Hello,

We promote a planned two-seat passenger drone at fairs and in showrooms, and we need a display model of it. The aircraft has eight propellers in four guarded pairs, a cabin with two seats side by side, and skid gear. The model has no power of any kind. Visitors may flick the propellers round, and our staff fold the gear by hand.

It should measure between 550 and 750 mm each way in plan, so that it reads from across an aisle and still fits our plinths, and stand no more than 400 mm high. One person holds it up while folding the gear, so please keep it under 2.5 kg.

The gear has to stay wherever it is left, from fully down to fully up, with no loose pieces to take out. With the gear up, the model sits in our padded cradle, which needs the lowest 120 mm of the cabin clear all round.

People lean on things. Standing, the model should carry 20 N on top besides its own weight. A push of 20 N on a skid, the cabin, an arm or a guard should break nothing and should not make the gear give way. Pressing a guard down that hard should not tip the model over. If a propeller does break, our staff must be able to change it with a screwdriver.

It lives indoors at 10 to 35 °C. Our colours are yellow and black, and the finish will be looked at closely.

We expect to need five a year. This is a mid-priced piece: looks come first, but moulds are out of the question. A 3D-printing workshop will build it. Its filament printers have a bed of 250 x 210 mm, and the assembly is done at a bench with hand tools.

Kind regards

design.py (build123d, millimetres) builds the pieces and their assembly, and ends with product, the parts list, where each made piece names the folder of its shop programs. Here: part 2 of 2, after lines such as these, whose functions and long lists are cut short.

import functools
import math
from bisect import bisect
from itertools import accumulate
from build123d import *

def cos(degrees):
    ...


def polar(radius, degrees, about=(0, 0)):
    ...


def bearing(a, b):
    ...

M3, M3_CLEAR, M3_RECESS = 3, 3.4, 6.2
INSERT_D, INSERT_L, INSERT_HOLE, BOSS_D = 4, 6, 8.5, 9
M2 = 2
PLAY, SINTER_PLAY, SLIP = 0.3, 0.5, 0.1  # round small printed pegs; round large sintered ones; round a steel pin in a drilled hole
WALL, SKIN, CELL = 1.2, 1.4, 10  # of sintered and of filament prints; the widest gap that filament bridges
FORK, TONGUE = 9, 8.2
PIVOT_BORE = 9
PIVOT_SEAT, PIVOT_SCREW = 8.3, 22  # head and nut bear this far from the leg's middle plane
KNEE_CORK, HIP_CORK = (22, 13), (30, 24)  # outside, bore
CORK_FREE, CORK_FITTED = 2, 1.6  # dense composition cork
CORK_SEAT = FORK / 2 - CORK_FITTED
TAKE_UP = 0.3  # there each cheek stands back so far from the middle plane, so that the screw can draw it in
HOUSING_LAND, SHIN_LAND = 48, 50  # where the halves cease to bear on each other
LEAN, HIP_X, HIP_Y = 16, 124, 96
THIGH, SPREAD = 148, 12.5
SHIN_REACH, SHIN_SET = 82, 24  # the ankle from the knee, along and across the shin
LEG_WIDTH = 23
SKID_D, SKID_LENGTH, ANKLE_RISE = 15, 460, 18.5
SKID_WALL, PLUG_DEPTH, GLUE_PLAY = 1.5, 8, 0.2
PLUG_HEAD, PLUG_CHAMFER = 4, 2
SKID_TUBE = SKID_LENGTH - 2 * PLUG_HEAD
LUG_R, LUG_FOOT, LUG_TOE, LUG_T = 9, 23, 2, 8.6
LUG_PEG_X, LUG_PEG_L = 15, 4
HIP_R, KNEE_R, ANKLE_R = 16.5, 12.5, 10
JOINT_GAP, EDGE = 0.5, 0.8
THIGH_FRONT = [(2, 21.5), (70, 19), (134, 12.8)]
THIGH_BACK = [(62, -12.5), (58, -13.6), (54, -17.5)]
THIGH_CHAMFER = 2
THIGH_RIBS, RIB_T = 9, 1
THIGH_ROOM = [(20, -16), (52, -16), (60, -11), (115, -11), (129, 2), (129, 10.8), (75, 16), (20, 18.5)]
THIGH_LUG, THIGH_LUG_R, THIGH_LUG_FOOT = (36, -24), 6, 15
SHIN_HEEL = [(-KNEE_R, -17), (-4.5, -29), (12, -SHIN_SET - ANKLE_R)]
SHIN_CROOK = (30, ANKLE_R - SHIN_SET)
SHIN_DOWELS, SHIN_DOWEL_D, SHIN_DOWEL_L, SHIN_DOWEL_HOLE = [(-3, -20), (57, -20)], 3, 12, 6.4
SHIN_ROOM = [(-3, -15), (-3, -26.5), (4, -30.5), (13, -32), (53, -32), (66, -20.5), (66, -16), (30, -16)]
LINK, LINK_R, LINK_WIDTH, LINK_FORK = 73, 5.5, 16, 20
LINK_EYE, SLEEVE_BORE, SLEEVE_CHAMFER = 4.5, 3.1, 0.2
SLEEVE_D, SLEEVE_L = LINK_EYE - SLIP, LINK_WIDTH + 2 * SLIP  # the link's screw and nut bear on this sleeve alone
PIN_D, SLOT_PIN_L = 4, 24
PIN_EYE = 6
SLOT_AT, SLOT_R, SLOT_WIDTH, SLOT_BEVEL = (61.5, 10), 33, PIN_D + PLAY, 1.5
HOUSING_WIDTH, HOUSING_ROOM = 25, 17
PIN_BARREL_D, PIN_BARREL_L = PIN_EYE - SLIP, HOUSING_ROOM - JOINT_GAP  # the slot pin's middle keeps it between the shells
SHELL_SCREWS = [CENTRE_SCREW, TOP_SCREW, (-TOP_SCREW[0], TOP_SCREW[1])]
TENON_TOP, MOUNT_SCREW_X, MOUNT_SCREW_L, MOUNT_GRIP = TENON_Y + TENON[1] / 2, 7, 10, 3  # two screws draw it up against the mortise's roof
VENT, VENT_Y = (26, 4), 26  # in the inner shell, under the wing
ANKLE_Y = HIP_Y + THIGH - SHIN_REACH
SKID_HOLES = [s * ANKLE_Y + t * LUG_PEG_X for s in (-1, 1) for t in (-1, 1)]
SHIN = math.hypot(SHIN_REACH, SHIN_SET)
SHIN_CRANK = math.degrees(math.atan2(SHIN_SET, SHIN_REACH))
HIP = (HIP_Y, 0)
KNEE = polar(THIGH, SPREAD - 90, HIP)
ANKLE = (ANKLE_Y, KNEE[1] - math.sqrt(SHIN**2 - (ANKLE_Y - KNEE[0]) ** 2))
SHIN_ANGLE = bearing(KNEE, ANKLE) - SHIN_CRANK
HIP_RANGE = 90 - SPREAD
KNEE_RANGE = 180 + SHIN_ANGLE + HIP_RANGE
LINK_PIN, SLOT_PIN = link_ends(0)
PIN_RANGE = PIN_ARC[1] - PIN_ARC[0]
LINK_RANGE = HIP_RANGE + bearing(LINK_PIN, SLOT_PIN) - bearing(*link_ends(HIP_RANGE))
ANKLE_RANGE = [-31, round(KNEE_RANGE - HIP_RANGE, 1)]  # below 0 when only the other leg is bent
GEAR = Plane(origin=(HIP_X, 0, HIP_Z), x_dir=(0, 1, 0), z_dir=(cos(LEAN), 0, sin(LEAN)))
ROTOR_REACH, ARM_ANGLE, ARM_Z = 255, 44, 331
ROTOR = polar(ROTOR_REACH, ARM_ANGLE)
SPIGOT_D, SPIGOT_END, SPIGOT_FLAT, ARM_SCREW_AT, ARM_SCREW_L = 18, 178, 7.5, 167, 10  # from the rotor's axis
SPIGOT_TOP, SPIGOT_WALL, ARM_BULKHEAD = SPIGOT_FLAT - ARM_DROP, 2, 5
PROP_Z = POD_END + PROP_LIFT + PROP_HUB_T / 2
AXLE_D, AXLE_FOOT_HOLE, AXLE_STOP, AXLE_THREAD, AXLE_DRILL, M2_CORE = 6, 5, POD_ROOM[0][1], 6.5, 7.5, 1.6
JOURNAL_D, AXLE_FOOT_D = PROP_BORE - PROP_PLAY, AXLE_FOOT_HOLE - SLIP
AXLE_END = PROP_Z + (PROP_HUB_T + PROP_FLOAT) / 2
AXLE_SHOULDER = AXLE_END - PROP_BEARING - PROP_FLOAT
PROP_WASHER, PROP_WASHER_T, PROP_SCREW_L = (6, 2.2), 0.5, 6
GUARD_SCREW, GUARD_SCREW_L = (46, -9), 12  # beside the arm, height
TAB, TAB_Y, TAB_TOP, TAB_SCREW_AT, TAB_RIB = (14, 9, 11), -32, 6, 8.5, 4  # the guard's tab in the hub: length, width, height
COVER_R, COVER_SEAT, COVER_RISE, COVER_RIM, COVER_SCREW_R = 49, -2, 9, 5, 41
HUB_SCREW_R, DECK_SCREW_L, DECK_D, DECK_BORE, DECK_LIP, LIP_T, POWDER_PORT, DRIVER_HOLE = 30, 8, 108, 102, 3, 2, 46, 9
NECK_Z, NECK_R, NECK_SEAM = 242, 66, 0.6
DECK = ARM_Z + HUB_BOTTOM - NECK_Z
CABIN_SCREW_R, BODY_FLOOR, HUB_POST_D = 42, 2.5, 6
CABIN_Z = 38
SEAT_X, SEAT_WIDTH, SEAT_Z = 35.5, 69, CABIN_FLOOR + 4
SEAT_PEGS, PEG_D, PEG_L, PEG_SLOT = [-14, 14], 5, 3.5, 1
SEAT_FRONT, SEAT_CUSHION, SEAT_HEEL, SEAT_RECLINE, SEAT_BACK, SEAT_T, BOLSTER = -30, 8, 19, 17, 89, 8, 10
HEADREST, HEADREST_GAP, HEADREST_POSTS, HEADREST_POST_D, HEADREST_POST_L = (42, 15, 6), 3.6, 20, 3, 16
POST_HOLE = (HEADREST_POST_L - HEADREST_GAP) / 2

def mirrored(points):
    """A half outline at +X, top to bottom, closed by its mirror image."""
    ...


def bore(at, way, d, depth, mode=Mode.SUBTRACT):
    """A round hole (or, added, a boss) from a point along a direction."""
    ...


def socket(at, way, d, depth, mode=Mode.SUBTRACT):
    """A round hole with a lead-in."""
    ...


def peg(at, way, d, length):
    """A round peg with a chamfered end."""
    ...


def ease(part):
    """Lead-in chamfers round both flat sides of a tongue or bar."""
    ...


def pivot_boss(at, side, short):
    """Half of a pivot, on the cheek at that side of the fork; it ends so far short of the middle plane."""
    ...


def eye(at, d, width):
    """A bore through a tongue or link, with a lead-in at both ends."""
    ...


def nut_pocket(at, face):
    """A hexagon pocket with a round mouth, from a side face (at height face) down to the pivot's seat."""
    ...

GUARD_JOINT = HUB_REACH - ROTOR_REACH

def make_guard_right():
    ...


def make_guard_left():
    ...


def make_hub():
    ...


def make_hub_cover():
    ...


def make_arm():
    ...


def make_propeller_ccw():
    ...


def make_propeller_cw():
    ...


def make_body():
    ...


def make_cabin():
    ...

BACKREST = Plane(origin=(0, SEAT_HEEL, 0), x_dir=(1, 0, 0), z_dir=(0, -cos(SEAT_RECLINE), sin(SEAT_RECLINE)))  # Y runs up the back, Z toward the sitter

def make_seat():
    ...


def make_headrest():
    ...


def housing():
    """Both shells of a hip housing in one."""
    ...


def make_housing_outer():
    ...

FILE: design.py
def make_housing_inner():
    pockets = [cut for at in (HIP, (-HIP_Y, 0), *SHELL_SCREWS) for cut in nut_pocket(at, -HOUSING_WIDTH / 2)]
    with BuildPart() as shell:
        add(housing())
        split(bisect_by=Plane.XY, keep=Keep.BOTTOM)
        add(pockets, mode=Mode.SUBTRACT)
        # the vent under the wing
        with BuildSketch(Plane.XY.offset(-HOUSING_WIDTH / 2)):
            with Locations((0, VENT_Y)):
                RectangleRounded(*VENT, 1)
        extrude(amount=SKIN, mode=Mode.SUBTRACT)
    return shell.part


def shin_outline():
    """The shin's side, knee at the origin, X down the shin, Y toward the thigh when folded."""
    ankle = (SHIN_REACH, -SHIN_SET)
    touch = polar(KNEE_R, bearing((0, 0), SHIN_CROOK) + math.degrees(math.acos(KNEE_R / math.hypot(*SHIN_CROOK))))
    with BuildSketch() as side:
        with BuildLine():
            Polyline(touch, SHIN_CROOK, (SHIN_REACH, ANKLE_R - SHIN_SET))
            ThreePointArc(polar(ANKLE_R, 90, ankle), polar(ANKLE_R, 0, ankle), polar(ANKLE_R, -90, ankle))
            Line(polar(ANKLE_R, -90, ankle), SHIN_HEEL[2])
            Spline(*SHIN_HEEL, tangents=((0.5, -1), (1, 0)), tangent_scalars=(0.9, 1))
            Line(SHIN_HEEL[0], (-KNEE_R, 0))
            ThreePointArc((-KNEE_R, 0), (0, KNEE_R), touch)
        make_face()
    return side.sketch


def friction_seats(at, cork):
    """The bore of a hip or knee, and a groove on each side for a cork ring."""
    eye(at, PIVOT_BORE, TONGUE)
    groove = sleeve(cork[0] + PLAY, cork[1] - PLAY, CORK_FITTED)
    for z in (CORK_SEAT, -FORK / 2):
        add(groove.moved(Pos(*at, z)), mode=Mode.SUBTRACT)


def make_thigh():
    """Hip at the origin, X toward the knee, Y toward the front edge."""
    knee = Pos(THIGH, 0)
    standing = knee * Rot(0, 0, SHIN_ANGLE - SPREAD + 90)
    folded_shin = shin_outline().mirror(Plane.YZ).moved(knee)
    with BuildPart() as tongues:  # at hip and knee, and the lug for the link
        with BuildSketch():
            Circle(HIP_R)
            Polygon((0, -HIP_R), (30, -HIP_R), (30, HIP_R), (0, HIP_R), align=None)
            with Locations(knee):
                Circle(KNEE_R)
                Rectangle(40, 2 * (KNEE_R - JOINT_GAP), align=(Align.MAX, Align.CENTER))
            with Locations(THIGH_LUG):
                Circle(THIGH_LUG_R)
            x, back = THIGH_LUG[0], THIGH_BACK[2][1] + 1.5
            Polygon((x - THIGH_LUG_FOOT, back), polar(THIGH_LUG_R, 225, THIGH_LUG), polar(THIGH_LUG_R, -45, THIGH_LUG), (x + THIGH_LUG_FOOT, back), align=None)
        extrude(amount=TONGUE / 2, both=True)
        ease(tongues)
    with BuildPart() as thigh:
        with BuildSketch(Plane.XY.offset(-LEG_WIDTH / 2)):
            with BuildLine():
                front = ThreePointArc(*THIGH_FRONT)
                Polyline(front @ 1, (THIGH - 8, 12.3), (THIGH - 8, -KNEE_R), THIGH_BACK[0])
                ThreePointArc(*THIGH_BACK)
                Polyline(THIGH_BACK[2], (THIGH_FRONT[0][0], THIGH_BACK[2][1]), front @ 0)
            make_face()
        extrude(amount=LEG_WIDTH)
        chamfer(thigh.edges().filter_by(GeomType.CIRCLE).filter_by(lambda e: e.length > 100), THIGH_CHAMFER)
        # shoulders: one bears under the hip's cheeks, one on the shin's head; the folded shin lies in the third
        with BuildSketch():
            Circle(HIP_R + JOINT_GAP)
            with Locations(Rot(0, 0, -SPREAD) * Pos(HIP_R, 0)):
                Rectangle(40, 40, align=(Align.MAX, Align.MAX))
            with Locations(knee):
                Circle(KNEE_R + JOINT_GAP)
            with Locations(standing * Pos(-KNEE_R, 0)):
                Rectangle(20, 60, align=(Align.MIN, Align.CENTER))
            add(folded_shin)
        extrude(amount=LEG_WIDTH, both=True, mode=Mode.SUBTRACT)
        add(tongues.part)
        # closed cells
        with BuildSketch():
            Polygon(*THIGH_ROOM, align=None)
            with Locations((THIGH_ROOM[0][0] + CELL, 0)), GridLocations(CELL + RIB_T, 0, THIGH_RIBS, 1, align=(Align.MIN, Align.CENTER)):
                Rectangle(RIB_T, 50, align=(Align.MIN, Align.CENTER), mode=Mode.SUBTRACT)
        extrude(amount=LEG_WIDTH / 2 - SKIN, both=True, mode=Mode.SUBTRACT)
        friction_seats((0, 0), HIP_CORK)
        friction_seats((THIGH, 0), KNEE_CORK)
        eye(THIGH_LUG, LINK_EYE, TONGUE)
    return thigh.part


@functools.cache
def make_shin_right():
    """One half of a shin; the halves meet on Z = 0 at the ankle, two dowels keep them in line, and the knee's screw closes them like tongs."""
    ankle = (SHIN_REACH, -SHIN_SET)
    side, pockets = shin_outline(), [cut for at in ((0, 0), ankle) for cut in nut_pocket(at, LEG_WIDTH / 2)]
    with BuildPart() as shin:
        extrude(side, amount=LEG_WIDTH / 2, dir=(0, 0, 1))
        chamfer(shin.faces().sort_by(Axis.Z)[-1].edges(), EDGE)
        # forks for the thigh's tongue and for the skid's lug
        with BuildSketch():
            Polygon((-20, -15), (0, -KNEE_R - JOINT_GAP), (SHIN_CROOK[0] + 5, -KNEE_R - JOINT_GAP), (SHIN_CROOK[0] + 5, 20), (-20, 20), align=None)
            with Locations(ankle):
                Circle(LUG_R + 1.5)
                Polygon((-LUG_FOOT - 4, -ANKLE_R - 1), (2 * LUG_R, -ANKLE_R - 1), (2 * LUG_R, ANKLE_R + 1), (-11, ANKLE_R + 1), (-11, 3), align=None)
        extrude(amount=FORK / 2, mode=Mode.SUBTRACT)
        # the parting face falls away toward the knee; half of each pivot
        with BuildSketch(Plane.XZ):
            Polygon((SHIN_LAND, 0), (-SHIN_LAND, 2 * TAKE_UP), (-SHIN_LAND, 0), align=None)
        extrude(amount=2 * SHIN_SET, both=True, mode=Mode.SUBTRACT)
        for at, short in (((0, 0), TAKE_UP), (ankle, 0)):
            pivot_boss(at, 1, short)
            bore((*at, 0), (0, 0, 1), M3_CLEAR, LEG_WIDTH)
        add(pockets, mode=Mode.SUBTRACT)
        # pocket and dowel holes in the parting face
        with BuildSketch():
            Polygon(*SHIN_ROOM, align=None)
            with Locations(*SHIN_DOWELS):
                Circle(SHIN_DOWEL_D / 2 + 2, mode=Mode.SUBTRACT)
        extrude(amount=LEG_WIDTH / 2 - SKIN, mode=Mode.SUBTRACT)
        for at in SHIN_DOWELS:
            socket((*at, 0), (0, 0, 1), SHIN_DOWEL_D + SLIP, SHIN_DOWEL_HOLE)
    return shin.part


def make_shin_left():
    with BuildPart() as shin:
        add(mirror(make_shin_right(), Plane.XY, mode=Mode.PRIVATE))
    return shin.part


def make_link():
    with BuildPart() as link:
        with BuildSketch():
            SlotCenterPoint((LINK / 2, 0), (0, 0), 2 * LINK_R)
        extrude(amount=LINK_WIDTH / 2, both=True)
        ease(link)
        Box(2 * LINK_FORK, 2 * LINK_R, FORK, mode=Mode.SUBTRACT)
        with Locations((LINK_FORK + 2, 0)):  # a closed cell
            Box(LINK - LINK_FORK - 2 - LINK_R, 2 * (LINK_R - SKIN), CELL, align=(Align.MIN, Align.CENTER, Align.CENTER), mode=Mode.SUBTRACT)
        Hole(LINK_EYE / 2)
        eye((LINK, 0), PIN_EYE, LINK_WIDTH)
    return link.part


def make_skid():
    """A length of stock tube along X; the lugs stand toward +Y."""
    with BuildPart() as skid:
        with BuildSketch(Plane.YZ):
            Circle(SKID_D / 2)
            Circle(SKID_D / 2 - SKID_WALL, mode=Mode.SUBTRACT)
        extrude(amount=SKID_TUBE / 2, both=True)
        for x in SKID_HOLES:
            bore((x, 0, 0), (0, 1, 0), PEG_D, SKID_D)
    return skid.part


def make_skid_lug():
    """It straddles the tube, whose axis is X."""
    ankle, toe = (0, ANKLE_RISE), SKID_D / 2 + LUG_TOE
    with BuildPart() as lug:
        with BuildSketch():
            with Locations(ankle):
                Circle(LUG_R)
            Polygon(*mirrored([polar(LUG_R, 45, ankle), (LUG_FOOT, toe), (LUG_FOOT, SKID_D / 2 - 1)])[::-1], align=None)
        extrude(amount=LUG_T / 2, both=True)
        bore((-LUG_FOOT, 0, 0), (1, 0, 0), SKID_D, 2 * LUG_FOOT)
        for s in (1, -1):  # pegs through the tube's wall
            peg((s * LUG_PEG_X, toe, 0), (0, -1, 0), PEG_D - GLUE_PLAY, LUG_TOE + LUG_PEG_L)
        eye(ankle, PIVOT_BORE, LUG_T)
    return lug.part


def make_skid_plug():
    stem = SKID_D - 2 * SKID_WALL - GLUE_PLAY
    with BuildPart() as plug:
        Cylinder(SKID_D / 2, PLUG_HEAD, align=(Align.CENTER, Align.CENTER, Align.MIN))
        chamfer(plug.edges().sort_by(Axis.Z)[-1], PLUG_CHAMFER)
        # its hollow stem
        peg((0, 0, 0), (0, 0, -1), stem, PLUG_DEPTH)
        bore((0, 0, -PLUG_DEPTH), (0, 0, 1), stem - 2 * SKIN, PLUG_DEPTH + PLUG_HEAD - PLUG_CHAMFER)
    return plug.part


# ---- Cork rings and turned pieces

def sleeve(outside, inside, length):
    with BuildPart(mode=Mode.PRIVATE) as tube:
        Cylinder(outside / 2, length, align=(Align.CENTER, Align.CENTER, Align.MIN))
        Hole(inside / 2)
    return tube.part


def make_friction_washer():  # at the knees, unsqueezed
    return sleeve(*KNEE_CORK, CORK_FREE)


def make_friction_ring():  # at the hips, unsqueezed
    return sleeve(*HIP_CORK, CORK_FREE)


def make_pivot_sleeve():
    with BuildPart() as tube:
        add(sleeve(SLEEVE_D, SLEEVE_BORE, SLEEVE_L))
        chamfer(tube.edges().filter_by(GeomType.CIRCLE).group_by(SortBy.RADIUS)[-1], SLEEVE_CHAMFER)
    return tube.part


def make_slot_pin():
    """Its middle turns in the link, and its ends run in the housing's slots."""
    with BuildPart() as pin:
        for s in (1, -1):
            peg((0, 0, 0), (0, 0, s), PIN_D, SLOT_PIN_L / 2)
        Cylinder(PIN_BARREL_D / 2, PIN_BARREL_L)
    return pin.part


def make_propeller_axle():
    """A journal at each end; the step over its foot stands on the pod's floor."""
    with BuildPart() as axle:
        bore((0, 0, AXLE_STOP), (0, 0, 1), AXLE_D, AXLE_SHOULDER - AXLE_STOP, Mode.ADD)
        peg((0, 0, 0), (0, 0, -1), AXLE_FOOT_D, AXLE_SHOULDER)
        for s in (1, -1):
            peg((0, 0, 0), (0, 0, s), JOURNAL_D, AXLE_END)
            bore((0, 0, s * AXLE_END), (0, 0, -s), M2, AXLE_THREAD)
            bore((0, 0, s * AXLE_END), (0, 0, -s), M2_CORE, AXLE_DRILL)
    return axle.part


# ---- Standard parts

def cap_screw(length):  # ISO 4762 M3
    with BuildPart() as screw:
        Cylinder(5.5 / 2, M3, align=(Align.CENTER, Align.CENTER, Align.MIN))
        chamfer(screw.edges().sort_by(Axis.Z)[-1], 0.3)
        bore((0, 0, 0), (0, 0, -1), M3, length, Mode.ADD)
        with BuildSketch(Plane.XY.offset(M3)):
            RegularPolygon(2.5 / 2, 6, major_radius=False)
        extrude(amount=-1.6, mode=Mode.SUBTRACT)
    return screw.part


def pan_screw(length):  # ISO 7045 M2
    with BuildPart() as screw:
        Cylinder(2, 1.6, align=(Align.CENTER, Align.CENTER, Align.MIN))
        fillet(screw.edges().sort_by(Axis.Z)[-1], 0.9)
        bore((0, 0, 0), (0, 0, -1), M2, length, Mode.ADD)
        with Locations((0, 0, 1.6)), PolarLocations(0, 2, angular_range=180):
            Box(2, 0.5, 1.8, mode=Mode.SUBTRACT)
    return screw.part


def lock_nut():  # ISO 10511 M3
    with BuildPart() as nut:
        with BuildSketch():
            RegularPolygon(5.5 / 2, 6, major_radius=False)
        extrude(amount=2.4)
        with Locations((0, 0, 2.4)):
            Cone(2.6, 2.2, 1.6, align=(Align.CENTER, Align.CENTER, Align.MIN))
        Hole(M3 / 2)
    return nut.part


def heat_set_insert(outside, thread, length):
    with BuildPart() as insert:
        Cylinder(outside / 2, length, align=(Align.CENTER, Align.CENTER, Align.MAX))
        Hole(thread / 2)
    return insert.part


def dowel(d, length):  # ISO 2338
    with BuildPart() as pin:
        Cylinder(d / 2, length, align=(Align.CENTER, Align.CENTER, Align.MIN))
        chamfer(pin.edges().filter_by(GeomType.CIRCLE), d / 10)
    return pin.part


def fold(share):
    """Joint values that lift both skids level, when the shins have swung so far toward their folded place; the rear knees follow."""
    shin = SHIN_ANGLE - share * (180 + SHIN_ANGLE)
    hip = math.degrees(math.asin(min((ANKLE_Y - HIP_Y - SHIN * cos(shin + SHIN_CRANK)) / THIGH, 1))) - SPREAD
    return {**{f"hip {leg}": round(hip, 2) for leg in LEGS}, **{f"knee {leg}": round(SHIN_ANGLE - shin + hip, 2) for leg in LEGS if "front" in leg}}


LEGS = ["right rear", "right front", "left front", "left rear"]
ROTORS = {"rear right": (1, 1), "front left": (-1, -1), "front right": (1, -1), "rear left": (-1, 1)}
# rotor, upper (1) or lower (-1), angle of the blades; the first four turn counter-clockwise
PROPELLERS = [(0, 1, 77), (1, -1, 116), (2, 1, 3), (3, 1, 15), (0, -1, -15), (1, 1, -9), (2, -1, 62), (3, -1, 100)]

if __name__ == "__main__":
    FLIP = Rot(180, 0, 0)
    body_at, cabin_at, hub_at = Pos(0, 0, NECK_Z), Pos(0, 0, CABIN_Z), Pos(0, 0, ARM_Z)
    seats = [cabin_at * Pos(s * SEAT_X, 0, SEAT_Z) for s in (1, -1)]
    seat_tops = [at * BACKREST.location * Pos(0, SEAT_BACK, -SEAT_T / 2) for at in seats]
    arms = [hub_at * Rot(0, 0, bearing((0, 0), (sx * ROTOR[0], sy * ROTOR[1]))) * Pos(ROTOR_REACH, 0) for sx, sy in ROTORS.values()]
    propellers = [Pos(arms[k].position) * Rot(0, 0, angle) * Rot(0 if s > 0 else 180, 0, 0) * Pos(0, 0, PROP_Z) for k, s, angle in PROPELLERS]
    axle_ends = [at * Pos(0, 0, AXLE_END - PROP_Z) for at in propellers]
    hands = [(arm, sx * sy) for arm, (sx, sy) in zip(arms, ROTORS.values())]
    guard_fixings = [arm * Pos(GUARD_JOINT, hand * GUARD_SCREW[0], GUARD_SCREW[1]) * Rot(0, 90, 0) for arm, hand in hands]
    guard_fixings += [arm * Pos(GUARD_JOINT - TAB_SCREW_AT, hand * TAB_Y, TAB_TOP) for arm, hand in hands]
    arm_fixings = [arm * Pos(-ARM_SCREW_AT, 0, SPIGOT_TOP) for arm in arms]
    deck_fixings = [Pos(*polar(radius, first + 90 * k), z) for radius, first, z in ((CABIN_SCREW_R, 0, NECK_Z), (HUB_SCREW_R, 45, NECK_Z + DECK), (COVER_SCREW_R, 45, ARM_Z + COVER_SEAT)) for k in range(4)]
    sides = [Rot(0, 0, turn) * GEAR.location for turn in (0, 180)]
    mounts = [side * Pos(s * MOUNT_SCREW_X, TENON_TOP) * Rot(-90, 0, 0) for side in sides for s in (1, -1)]
    legs = [side * Rot(0, turn, 0) for side in sides for turn in (0, 180)]
    shins = [leg * Pos(*KNEE) * Rot(0, 0, SHIN_ANGLE) * FLIP for leg in legs]
    skids = [side * Pos(0, ANKLE[1] - ANKLE_RISE) for side in sides]
    # hips 1-4, knees 5-8, ankles 9-12, links 13-16, and 17-22 close the housings; every screw head faces outward
    pivots = [leg * Pos(*at) for at in (HIP, KNEE, ANKLE, LINK_PIN) for leg in legs]
    bolts = [side * Pos(s * x, y) * Rot(0, 0, s * turn) for (x, y), turn in ((HIP, 0), (KNEE, SHIN_ANGLE), (ANKLE, SHIN_ANGLE), (LINK_PIN, 0)) for side in sides for s in (1, -1)]
    bolts += [side * Pos(*at) for at in SHELL_SCREWS for side in sides]
    grips = [PIVOT_SEAT] * 12 + [SLEEVE_L / 2] * 4 + [PIVOT_SEAT] * 6

    guard_right, guard_left, arm, ccw, cw = make_guard_right(), make_guard_left(), make_arm(), make_propeller_ccw(), make_propeller_cw()
    seat, headrest, outer, inner = make_seat(), make_headrest(), make_housing_outer(), make_housing_inner()
    thigh, shin_right, shin_left, link = make_thigh(), make_shin_right(), make_shin_left(), make_link()
    skid, skid_lug, skid_plug = make_skid(), make_skid_lug(), make_skid_plug()
    friction_washer, friction_ring, pivot_sleeve, propeller_axle = make_friction_washer(), make_friction_ring(), make_pivot_sleeve(), make_propeller_axle()
    pivot_screw, mount_screw, guard_screw, arm_screw, deck_screw = (cap_screw(n) for n in (PIVOT_SCREW, MOUNT_SCREW_L, GUARD_SCREW_L, ARM_SCREW_L, DECK_SCREW_L))
    insert, nut = heat_set_insert(INSERT_D, M3, INSERT_L), lock_nut()
    propeller_screw, propeller_washer = pan_screw(PROP_SCREW_L), sleeve(*PROP_WASHER, PROP_WASHER_T)
    slot_pin, shin_dowel, headrest_post = make_slot_pin(), dowel(SHIN_DOWEL_D, SHIN_DOWEL_L), dowel(HEADREST_POST_D, HEADREST_POST_L)

    assembly = Compound(children=[
        body_at * make_body(),  # Body-1
        cabin_at * make_cabin(),  # Cabin-1
        hub_at * make_hub(),  # Hub-1
        hub_at * Pos(0, 0, COVER_SEAT) * make_hub_cover(),  # Hub cover-1
        *[at * guard_right for at in arms[:2]],  # Guard right
        *[at * guard_left for at in arms[2:]],  # Guard left
        *[at * arm for at in arms],  # Arm
        *[at * ccw for at in propellers[:4]],  # Propeller CCW
        *[at * cw for at in propellers[4:]],  # Propeller CW
        *[at * seat for at in seats],  # Seat
        *[at * headrest for at in seat_tops],  # Headrest
        *[at * Pos(s * HEADREST_POSTS / 2, -POST_HOLE) * Rot(-90, 0, 0) * headrest_post for at in seat_tops for s in (1, -1)],  # Headrest post
        *[side * outer for side in sides],  # Housing outer
        *[side * inner for side in sides],  # Housing inner
        *[leg * Pos(*HIP) * Rot(0, 0, SPREAD - 90) * thigh for leg in legs],  # Thigh
        *[at * shin_right for at in shins],  # Shin right
        *[at * shin_left for at in shins],  # Shin left
        *[leg * Pos(*LINK_PIN) * Rot(0, 0, bearing(LINK_PIN, SLOT_PIN)) * link for leg in legs],  # Link
        *[at * skid for at in skids],  # Skid
        *[at * Pos(s * ANKLE_Y, 0) * skid_lug for at in skids for s in (1, -1)],  # Skid lug
        *[at * Rot(0, s * 90, 0) * Pos(0, 0, SKID_TUBE / 2) * skid_plug for at in skids for s in (1, -1)],  # Skid plug
        *[at * Pos(0, 0, -SLEEVE_L / 2) * pivot_sleeve for at in pivots[12:]],  # Pivot sleeve
        *[at * Pos(0, 0, grip) * pivot_screw for at, grip in zip(bolts, grips)],  # Pivot screw
        *[at * FLIP * Pos(0, 0, grip) * nut for at, grip in zip(bolts, grips)],  # Lock nut
        *[at * turn * Pos(0, 0, CORK_SEAT) * friction_ring for turn in (FLIP, Rot()) for at in pivots[:4]],  # Friction ring
        *[at * turn * Pos(0, 0, CORK_SEAT) * friction_washer for turn in (FLIP, Rot()) for at in pivots[4:8]],  # Friction washer
        *[leg * Pos(*SLOT_PIN) * slot_pin for leg in legs],  # Slot pin
        *[at * Pos(*spot, -SHIN_DOWEL_L / 2) * shin_dowel for spot in SHIN_DOWELS for at in shins],  # Shin dowel
        *[at * insert for at in deck_fixings + mounts + guard_fixings + arm_fixings],  # Insert
        *[at * Pos(0, 0, BODY_FLOOR) * deck_screw for at in deck_fixings],  # Deck screw
        *[at * Pos(0, 0, MOUNT_GRIP) * mount_screw for at in mounts],  # Mount screw
        *[at * Pos(0, 0, GUARD_SCREW_L - INSERT_L) * guard_screw for at in guard_fixings],  # Guard screw
        *[at * Pos(0, 0, ARM_SCREW_L - INSERT_L) * arm_screw for at in arm_fixings],  # Arm screw
        *[at * propeller_axle for at in arms],  # Propeller axle
        *[at * propeller_washer for at in axle_ends],  # Propeller washer
        *[at * Pos(0, 0, PROP_WASHER_T) * propeller_screw for at in axle_ends],  # Propeller screw
    ])

    def names(piece, *numbers):
        return [f"{piece}-{n}" for n in numbers]

    def where(place):
        return list(place.position)

    def way(place, sign=1):
        return list(Plane(place).z_dir * sign)

    def put(copies, direction=None, travel=30):
        return {"put": copies, "from": direction, "travel": travel} if direction else {"put": copies}

    def one_by_one(piece, first, places, travel):
        return [put([f"{piece}-{first + k}"], way(at), travel) for k, at in enumerate(places)]

    UP, DOWN = [0, 0, 1], [0, 0, -1]
    guards = names("Guard right", 1, 2) + names("Guard left", 1, 2)
    blades = names("Propeller CCW", 1, 2, 3, 4) + names("Propeller CW", 1, 2, 3, 4)
    rotors = [f"{'upper' if s > 0 else 'lower'} rotor {list(ROTORS)[k]}" for k, s, _ in PROPELLERS]
    insert_hosts = ["Cabin-1"] * 4 + ["Body-1"] * 4 + ["Hub-1"] * 4 + ["Body-1"] * 4 + ["Hub-1"] * 4 + guards + names("Arm", 1, 2, 3, 4)

    bodies = {"frame": ["Body-1"], **{rotor: [blade] for rotor, blade in zip(rotors, blades)}}
    joints = [{"name": rotor, "type": "hinge", "on": "frame", "moves": rotor, "at": where(at), "axis": UP if k < 4 else DOWN} for k, (rotor, at) in enumerate(zip(rotors, propellers))]
    joins = [[f"Insert-{k + 1}", host, "press"] for k, host in enumerate(insert_hosts)]
    joins += [[f"Propeller axle-{n}", f"Arm-{n}", "glue"] for n in (1, 2, 3, 4)]
    joins += [[f"{piece}-{k + 1}", f"Skid-{k // 2 + 1}", "glue"] for piece in ("Skid lug", "Skid plug") for k in range(4)]
    joins += [[f"Seat-{n}", "Cabin-1", "glue"] for n in (1, 2)]
    joins += [[f"Headrest post-{k + 1}", f"{host}-{k // 2 + 1}", "glue"] for k in range(4) for host in ("Seat", "Headrest")]
    loops, stops, gears = [], [], []
    for k, (name, leg) in enumerate(zip(LEGS, legs)):
        n, side, side_no = k + 1, name.split()[0], k // 2 + 1
        hip, knee, ankle, lug = (pivots[4 * row + k] for row in range(4))
        bolted = lambda *at: [f"{piece}-{i}" for i in at for piece in ("Pivot screw", "Lock nut")]
        corks = [f"{piece}-{i}" for i in (n, n + 4) for piece in ("Friction ring", "Friction washer")]
        bodies[f"thigh {name}"] = [f"Thigh-{n}", *corks]
        bodies[f"shin {name}"] = [f"Shin right-{n}", f"Shin left-{n}", *names("Shin dowel", n, n + 4), *bolted(n + 4, n + 8)]
        bodies[f"link {name}"] = [f"Link-{n}", f"Pivot sleeve-{n}", *bolted(n + 12)]
        bodies[f"slot pin {name}"] = [f"Slot pin-{n}"]
        bodies.setdefault(f"skid {side}", [f"Skid-{side_no}"]).extend([f"Skid lug-{n}", f"Skid plug-{n}"])
        joins += [[cork, f"Thigh-{n}", "glue"] for cork in corks]
        # Two legs and their skid are one loop. A hip opens from the standing pose while the other thigh stays on its stop and the knees give;
        # the knees close their last degrees together. The slot pin's hinge is the centre of the curved slot in which it runs
        joints += [
            {"name": f"hip {name}", "type": "hinge", "on": "frame", "moves": f"thigh {name}", "at": where(hip), "axis": way(leg), "range": [0, HIP_RANGE], "after": {f"hip {LEGS[k ^ 1]}": 0},
             "holds_by": [f"Friction ring-{n + 4}", f"Housing {'inner' if k % 2 else 'outer'}-{side_no}"], "lifted": True},
            {"name": f"knee {name}", "type": "hinge", "on": f"thigh {name}", "moves": f"shin {name}", "at": where(knee), "axis": way(leg, -1), "range": [0, round(KNEE_RANGE, 1)],
             "holds_by": [f"Friction washer-{n + 4}", f"Shin left-{n}"], "lifted": True},
            {"name": f"link {name}", "type": "hinge", "on": f"thigh {name}", "moves": f"link {name}", "at": where(lug), "axis": way(leg, -1), "range": [0, round(LINK_RANGE, 1)]},
            {"name": f"slot {name}", "type": "hinge", "on": "frame", "moves": f"slot pin {name}", "at": where(leg * Pos(*SLOT_AT)), "axis": way(leg), "range": [0, round(PIN_RANGE, 1)]},
        ]
        loops.append({"between": [f"link {name}", f"slot pin {name}"], "at": where(leg * Pos(*SLOT_PIN)), "axis": way(leg)})
        if "front" in name:
            joints.append({"name": f"ankle {name}", "type": "hinge", "on": f"shin {name}", "moves": f"skid {side}", "at": where(ankle), "axis": way(leg), "range": ANKLE_RANGE})
        else:
            loops.append({"between": [f"shin {name}", f"skid {side}"], "at": where(ankle), "axis": way(leg)})
        stops += [{"joint": f"hip {name}", "at": at, "between": [f"Thigh-{n}", f"Housing outer-{side_no}"]} for at in (0, HIP_RANGE)]
        stops += [{"joint": f"knee {name}", "at": at, "between": [f"Thigh-{n}", f"Shin right-{n}"]} for at in (0, round(KNEE_RANGE, 1))]
        stops += [{"joint": f"slot {name}", "at": at, "between": [f"Slot pin-{n}", f"Housing outer-{side_no}"]} for at in (0, round(PIN_RANGE, 1))]
        along_link = list(Plane(leg * Rot(0, 0, bearing(LINK_PIN, SLOT_PIN))).x_dir)
        gears.append({"group": f"leg {name}", "steps": [
            put([f"Thigh-{n}"]),
            put(corks[:2], way(leg, -1), 12),
            put(corks[2:], way(leg), 12),
            put([f"Link-{n}"], along_link, 45),
            put([f"Pivot sleeve-{n}"], way(sides[k // 2]), 20),
            put([f"Pivot screw-{n + 12}"], way(sides[k // 2]), 30),
            put([f"Lock nut-{n + 12}"], way(sides[k // 2], -1), 12),
        ]})
    for side_no, side in enumerate(sides, 1):
        a, b, out, back = 2 * side_no - 1, 2 * side_no, way(side), way(side, -1)
        gears.append({"group": f"skid {side_no}", "steps": [
            put([f"Skid-{side_no}"]),
            put(names("Skid lug", a, b), list(Plane(side).y_dir), 15),
            *[put([f"Skid plug-{n}"], list(Plane(side).x_dir * s), 15) for n, s in ((a, 1), (b, -1))],
        ]})
        # the screws of shells and ankles are drawn up to 0.1 N m over their nuts' drag, which is 160 N too
        gears.append({"group": f"gear {side_no}", "steps": [
            put([f"Housing inner-{side_no}"]),
            put([f"@leg {LEGS[a - 1]}"], out, 40),
            put([f"@leg {LEGS[b - 1]}"], out, 40),
            put(names("Slot pin", a, b), out, 30),
            put([f"Housing outer-{side_no}"], out, 30),
            put(names("Pivot screw", a, b, *range(16 + side_no, 23, 2)), out, 30),
            put(names("Lock nut", a, b, *range(16 + side_no, 23, 2)), back, 12),
            put([f"Shin right-{a}", f"Shin left-{b}"], back, 25),
            put(names("Shin dowel", a, b, a + 4, b + 4), out, 20),
            put([f"@skid {side_no}"], out, 30),
            put([f"Shin left-{a}", f"Shin right-{b}"], out, 25),
            put(names("Pivot screw", a + 4, b + 4, a + 8, b + 8), out, 30),
            put(names("Lock nut", a + 4, b + 4, a + 8, b + 8), back, 12),
        ]})

    outward = [list(Plane(at).x_dir) for at in arms]

    order = [
        put(["Cabin-1"]),
        put(names("Insert", 1, 2, 3, 4), UP, 12),
        *[{"put": [f"Seat-{n}"], "path": [[0, 0, 15], [0, -62, 0], [-s * SEAT_X, 0, 0], [0, 0, 33], [0, -170, 0]]} for n, s in ((1, 1), (2, -1))],
        *[{"group": f"headrest {n}", "steps": [put([f"Headrest-{n}"]), put(names("Headrest post", 2 * n - 1, 2 * n), list(-BACKREST.y_dir), 10)]} for n in (1, 2)],
        *[{"put": [f"@headrest {n}"], "path": [list(BACKREST.y_dir * 8), [0, -220, 0]]} for n in (1, 2)],
        {"group": "body", "steps": [put(["Body-1"]), put(names("Insert", 5, 6, 7, 8), UP, 12), *one_by_one("Insert", 13, mounts, 12)]},
        put(["@body"], UP, 30),
        put(names("Deck screw", 1, 2, 3, 4), UP, 80),
        *gears,
        *[put([f"@gear {n}"], way(side), 40) for n, side in enumerate(sides, 1)],
        *one_by_one("Mount screw", 1, mounts, 35),
        *[{"group": f"guard {k + 1}", "steps": [put([guard]), put([f"Insert-{21 + k}"], way(guard_fixings[4 + k]), 12)]} for k, guard in enumerate(guards)],
        *[{"group": f"arm {k + 1}", "steps": [put([f"Arm-{k + 1}"]), put([f"Insert-{25 + k}"], UP, 12), put([f"Propeller axle-{k + 1}"], UP, 60)]} for k in range(4)],
        {"group": "deck", "steps": [
            put(["Hub-1"]),
            put(names("Insert", 9, 10, 11, 12), UP, 15),
            *one_by_one("Insert", 17, guard_fixings[:4], 12),
            *[put([f"@guard {k + 1}"], outward[k], 30) for k in range(4)],
            *one_by_one("Guard screw", 1, guard_fixings[:4], 30),
            put(names("Guard screw", 5, 6, 7, 8), UP, 35),
            *[{"put": [f"@arm {k + 1}"], "path": [[50 * v for v in outward[k]], [0, 0, 70]]} for k in range(4)],
            put(names("Arm screw", 1, 2, 3, 4), UP, 35),
        ]},
        put(["@deck"], UP, 60),
        put(names("Deck screw", 5, 6, 7, 8), UP, 50),
        put(["Hub cover-1"], UP, 20),
        put(names("Deck screw", 9, 10, 11, 12), UP, 20),
        # each propeller screw goes in with its washer on it, and with thread locker
        *[step for n, (k, s, _) in enumerate(PROPELLERS) for step in (
            {"put": [blades[n]], "path": [[0, 0, 16 * s], [300 * v for v in outward[k]]]},
            {"group": f"keeper {n + 1}", "steps": [put([f"Propeller screw-{n + 1}"]), put([f"Propeller washer-{n + 1}"], [0, 0, -s], 10)]},
            put([f"@keeper {n + 1}"], [0, 0, s], 15))],
    ]

    shares = [0, 0.04, 0.15, 0.3, 0.5, 0.7, 0.85, 0.95, 0.99, 0.999]
    show = [{"move": {**fold(share), **{rotor: 180 * (k + 1) for rotor in rotors}}, "seconds": 0.3, "steady": True} for k, share in enumerate(shares + shares[::-1])]

    YELLOW, BLACK = "#f5dc0a paint", "black paint"
    made = [("PA12", YELLOW, ["Body", "Cabin", "Hub", "Guard right", "Guard left"]),
            ("PA12", BLACK, ["Propeller CCW", "Propeller CW"]),
            ("PLA", YELLOW, ["Hub cover", "Housing outer", "Housing inner", "Shin right", "Shin left"]),
            ("PLA", BLACK, ["Arm", "Seat", "Headrest", "Thigh", "Link", "Skid lug", "Skid plug"]),
            ("ABS", BLACK, ["Skid"]),
            ("aluminium 6061-T6", "black anodised aluminium", ["Propeller axle", "Slot pin"]),
            ("cork", "cork", ["Friction washer", "Friction ring"]),
            ("brass C360", "brass", ["Pivot sleeve"])]
    black_steel = {"Pivot screw": f"ISO4762 M3x{PIVOT_SCREW}", "Mount screw": f"ISO4762 M3x{MOUNT_SCREW_L}", "Guard screw": f"ISO4762 M3x{GUARD_SCREW_L}", "Arm screw": f"ISO4762 M3x{ARM_SCREW_L}",
                   "Deck screw": f"ISO4762 M3x{DECK_SCREW_L}", "Lock nut": "ISO10511 M3", "Headrest post": f"ISO2338 {HEADREST_POST_D}x{HEADREST_POST_L}"}
    plain = {"Propeller screw": f"ISO7045 M2x{PROP_SCREW_L}", "Insert": f"INSERT M3x{INSERT_L}", "Shin dowel": f"ISO2338 {SHIN_DOWEL_D}x{SHIN_DOWEL_L}"}

    # The model is unpowered and posed by hand: its pods are dummies, and it has no drives, supply, boards or cables.
    product = {
        "name": "Coaxial passenger drone, display model with folding skid gear",
        "yearly": 5,
        "pieces": {
            **{piece: {"folder": piece.lower().replace(" ", "_"), "material": material, "finish": finish} for material, finish, pieces in made for piece in pieces},
            **{piece: {"bought": size, "finish": "blackened steel"} for piece, size in black_steel.items()},
            **{piece: {"bought": size} for piece, size in plain.items()},
            "Propeller washer": {"bought": "large washer M2, 2.2 x 6 x 0.5", "material": "steel", "finish": "blackened steel", "grams": 0.1},
        },
        "bodies": bodies,
        "joins": joins,
        "joints": joints,
        "loops": loops,
        "stops": stops,
        "order": order,
        "show": show,
        "carries": [{"on": ["Hub cover-1"], "newtons": 20}],  # its own weight once more, on the standing gear
        "spec": {
            "grams": 2200,
            "loads": [{"on": copy, "newtons": 20, "way": push} for copy, push in (  # a hand's push
                ("Skid-1", [-1, 0, 0]), ("Skid-1", [0, 1, 0]), ("Cabin-1", [1, 0, 0]), ("Cabin-1", [0, 1, 0]), ("Arm-1", DOWN), ("Guard right-1", DOWN))],
        },
    }
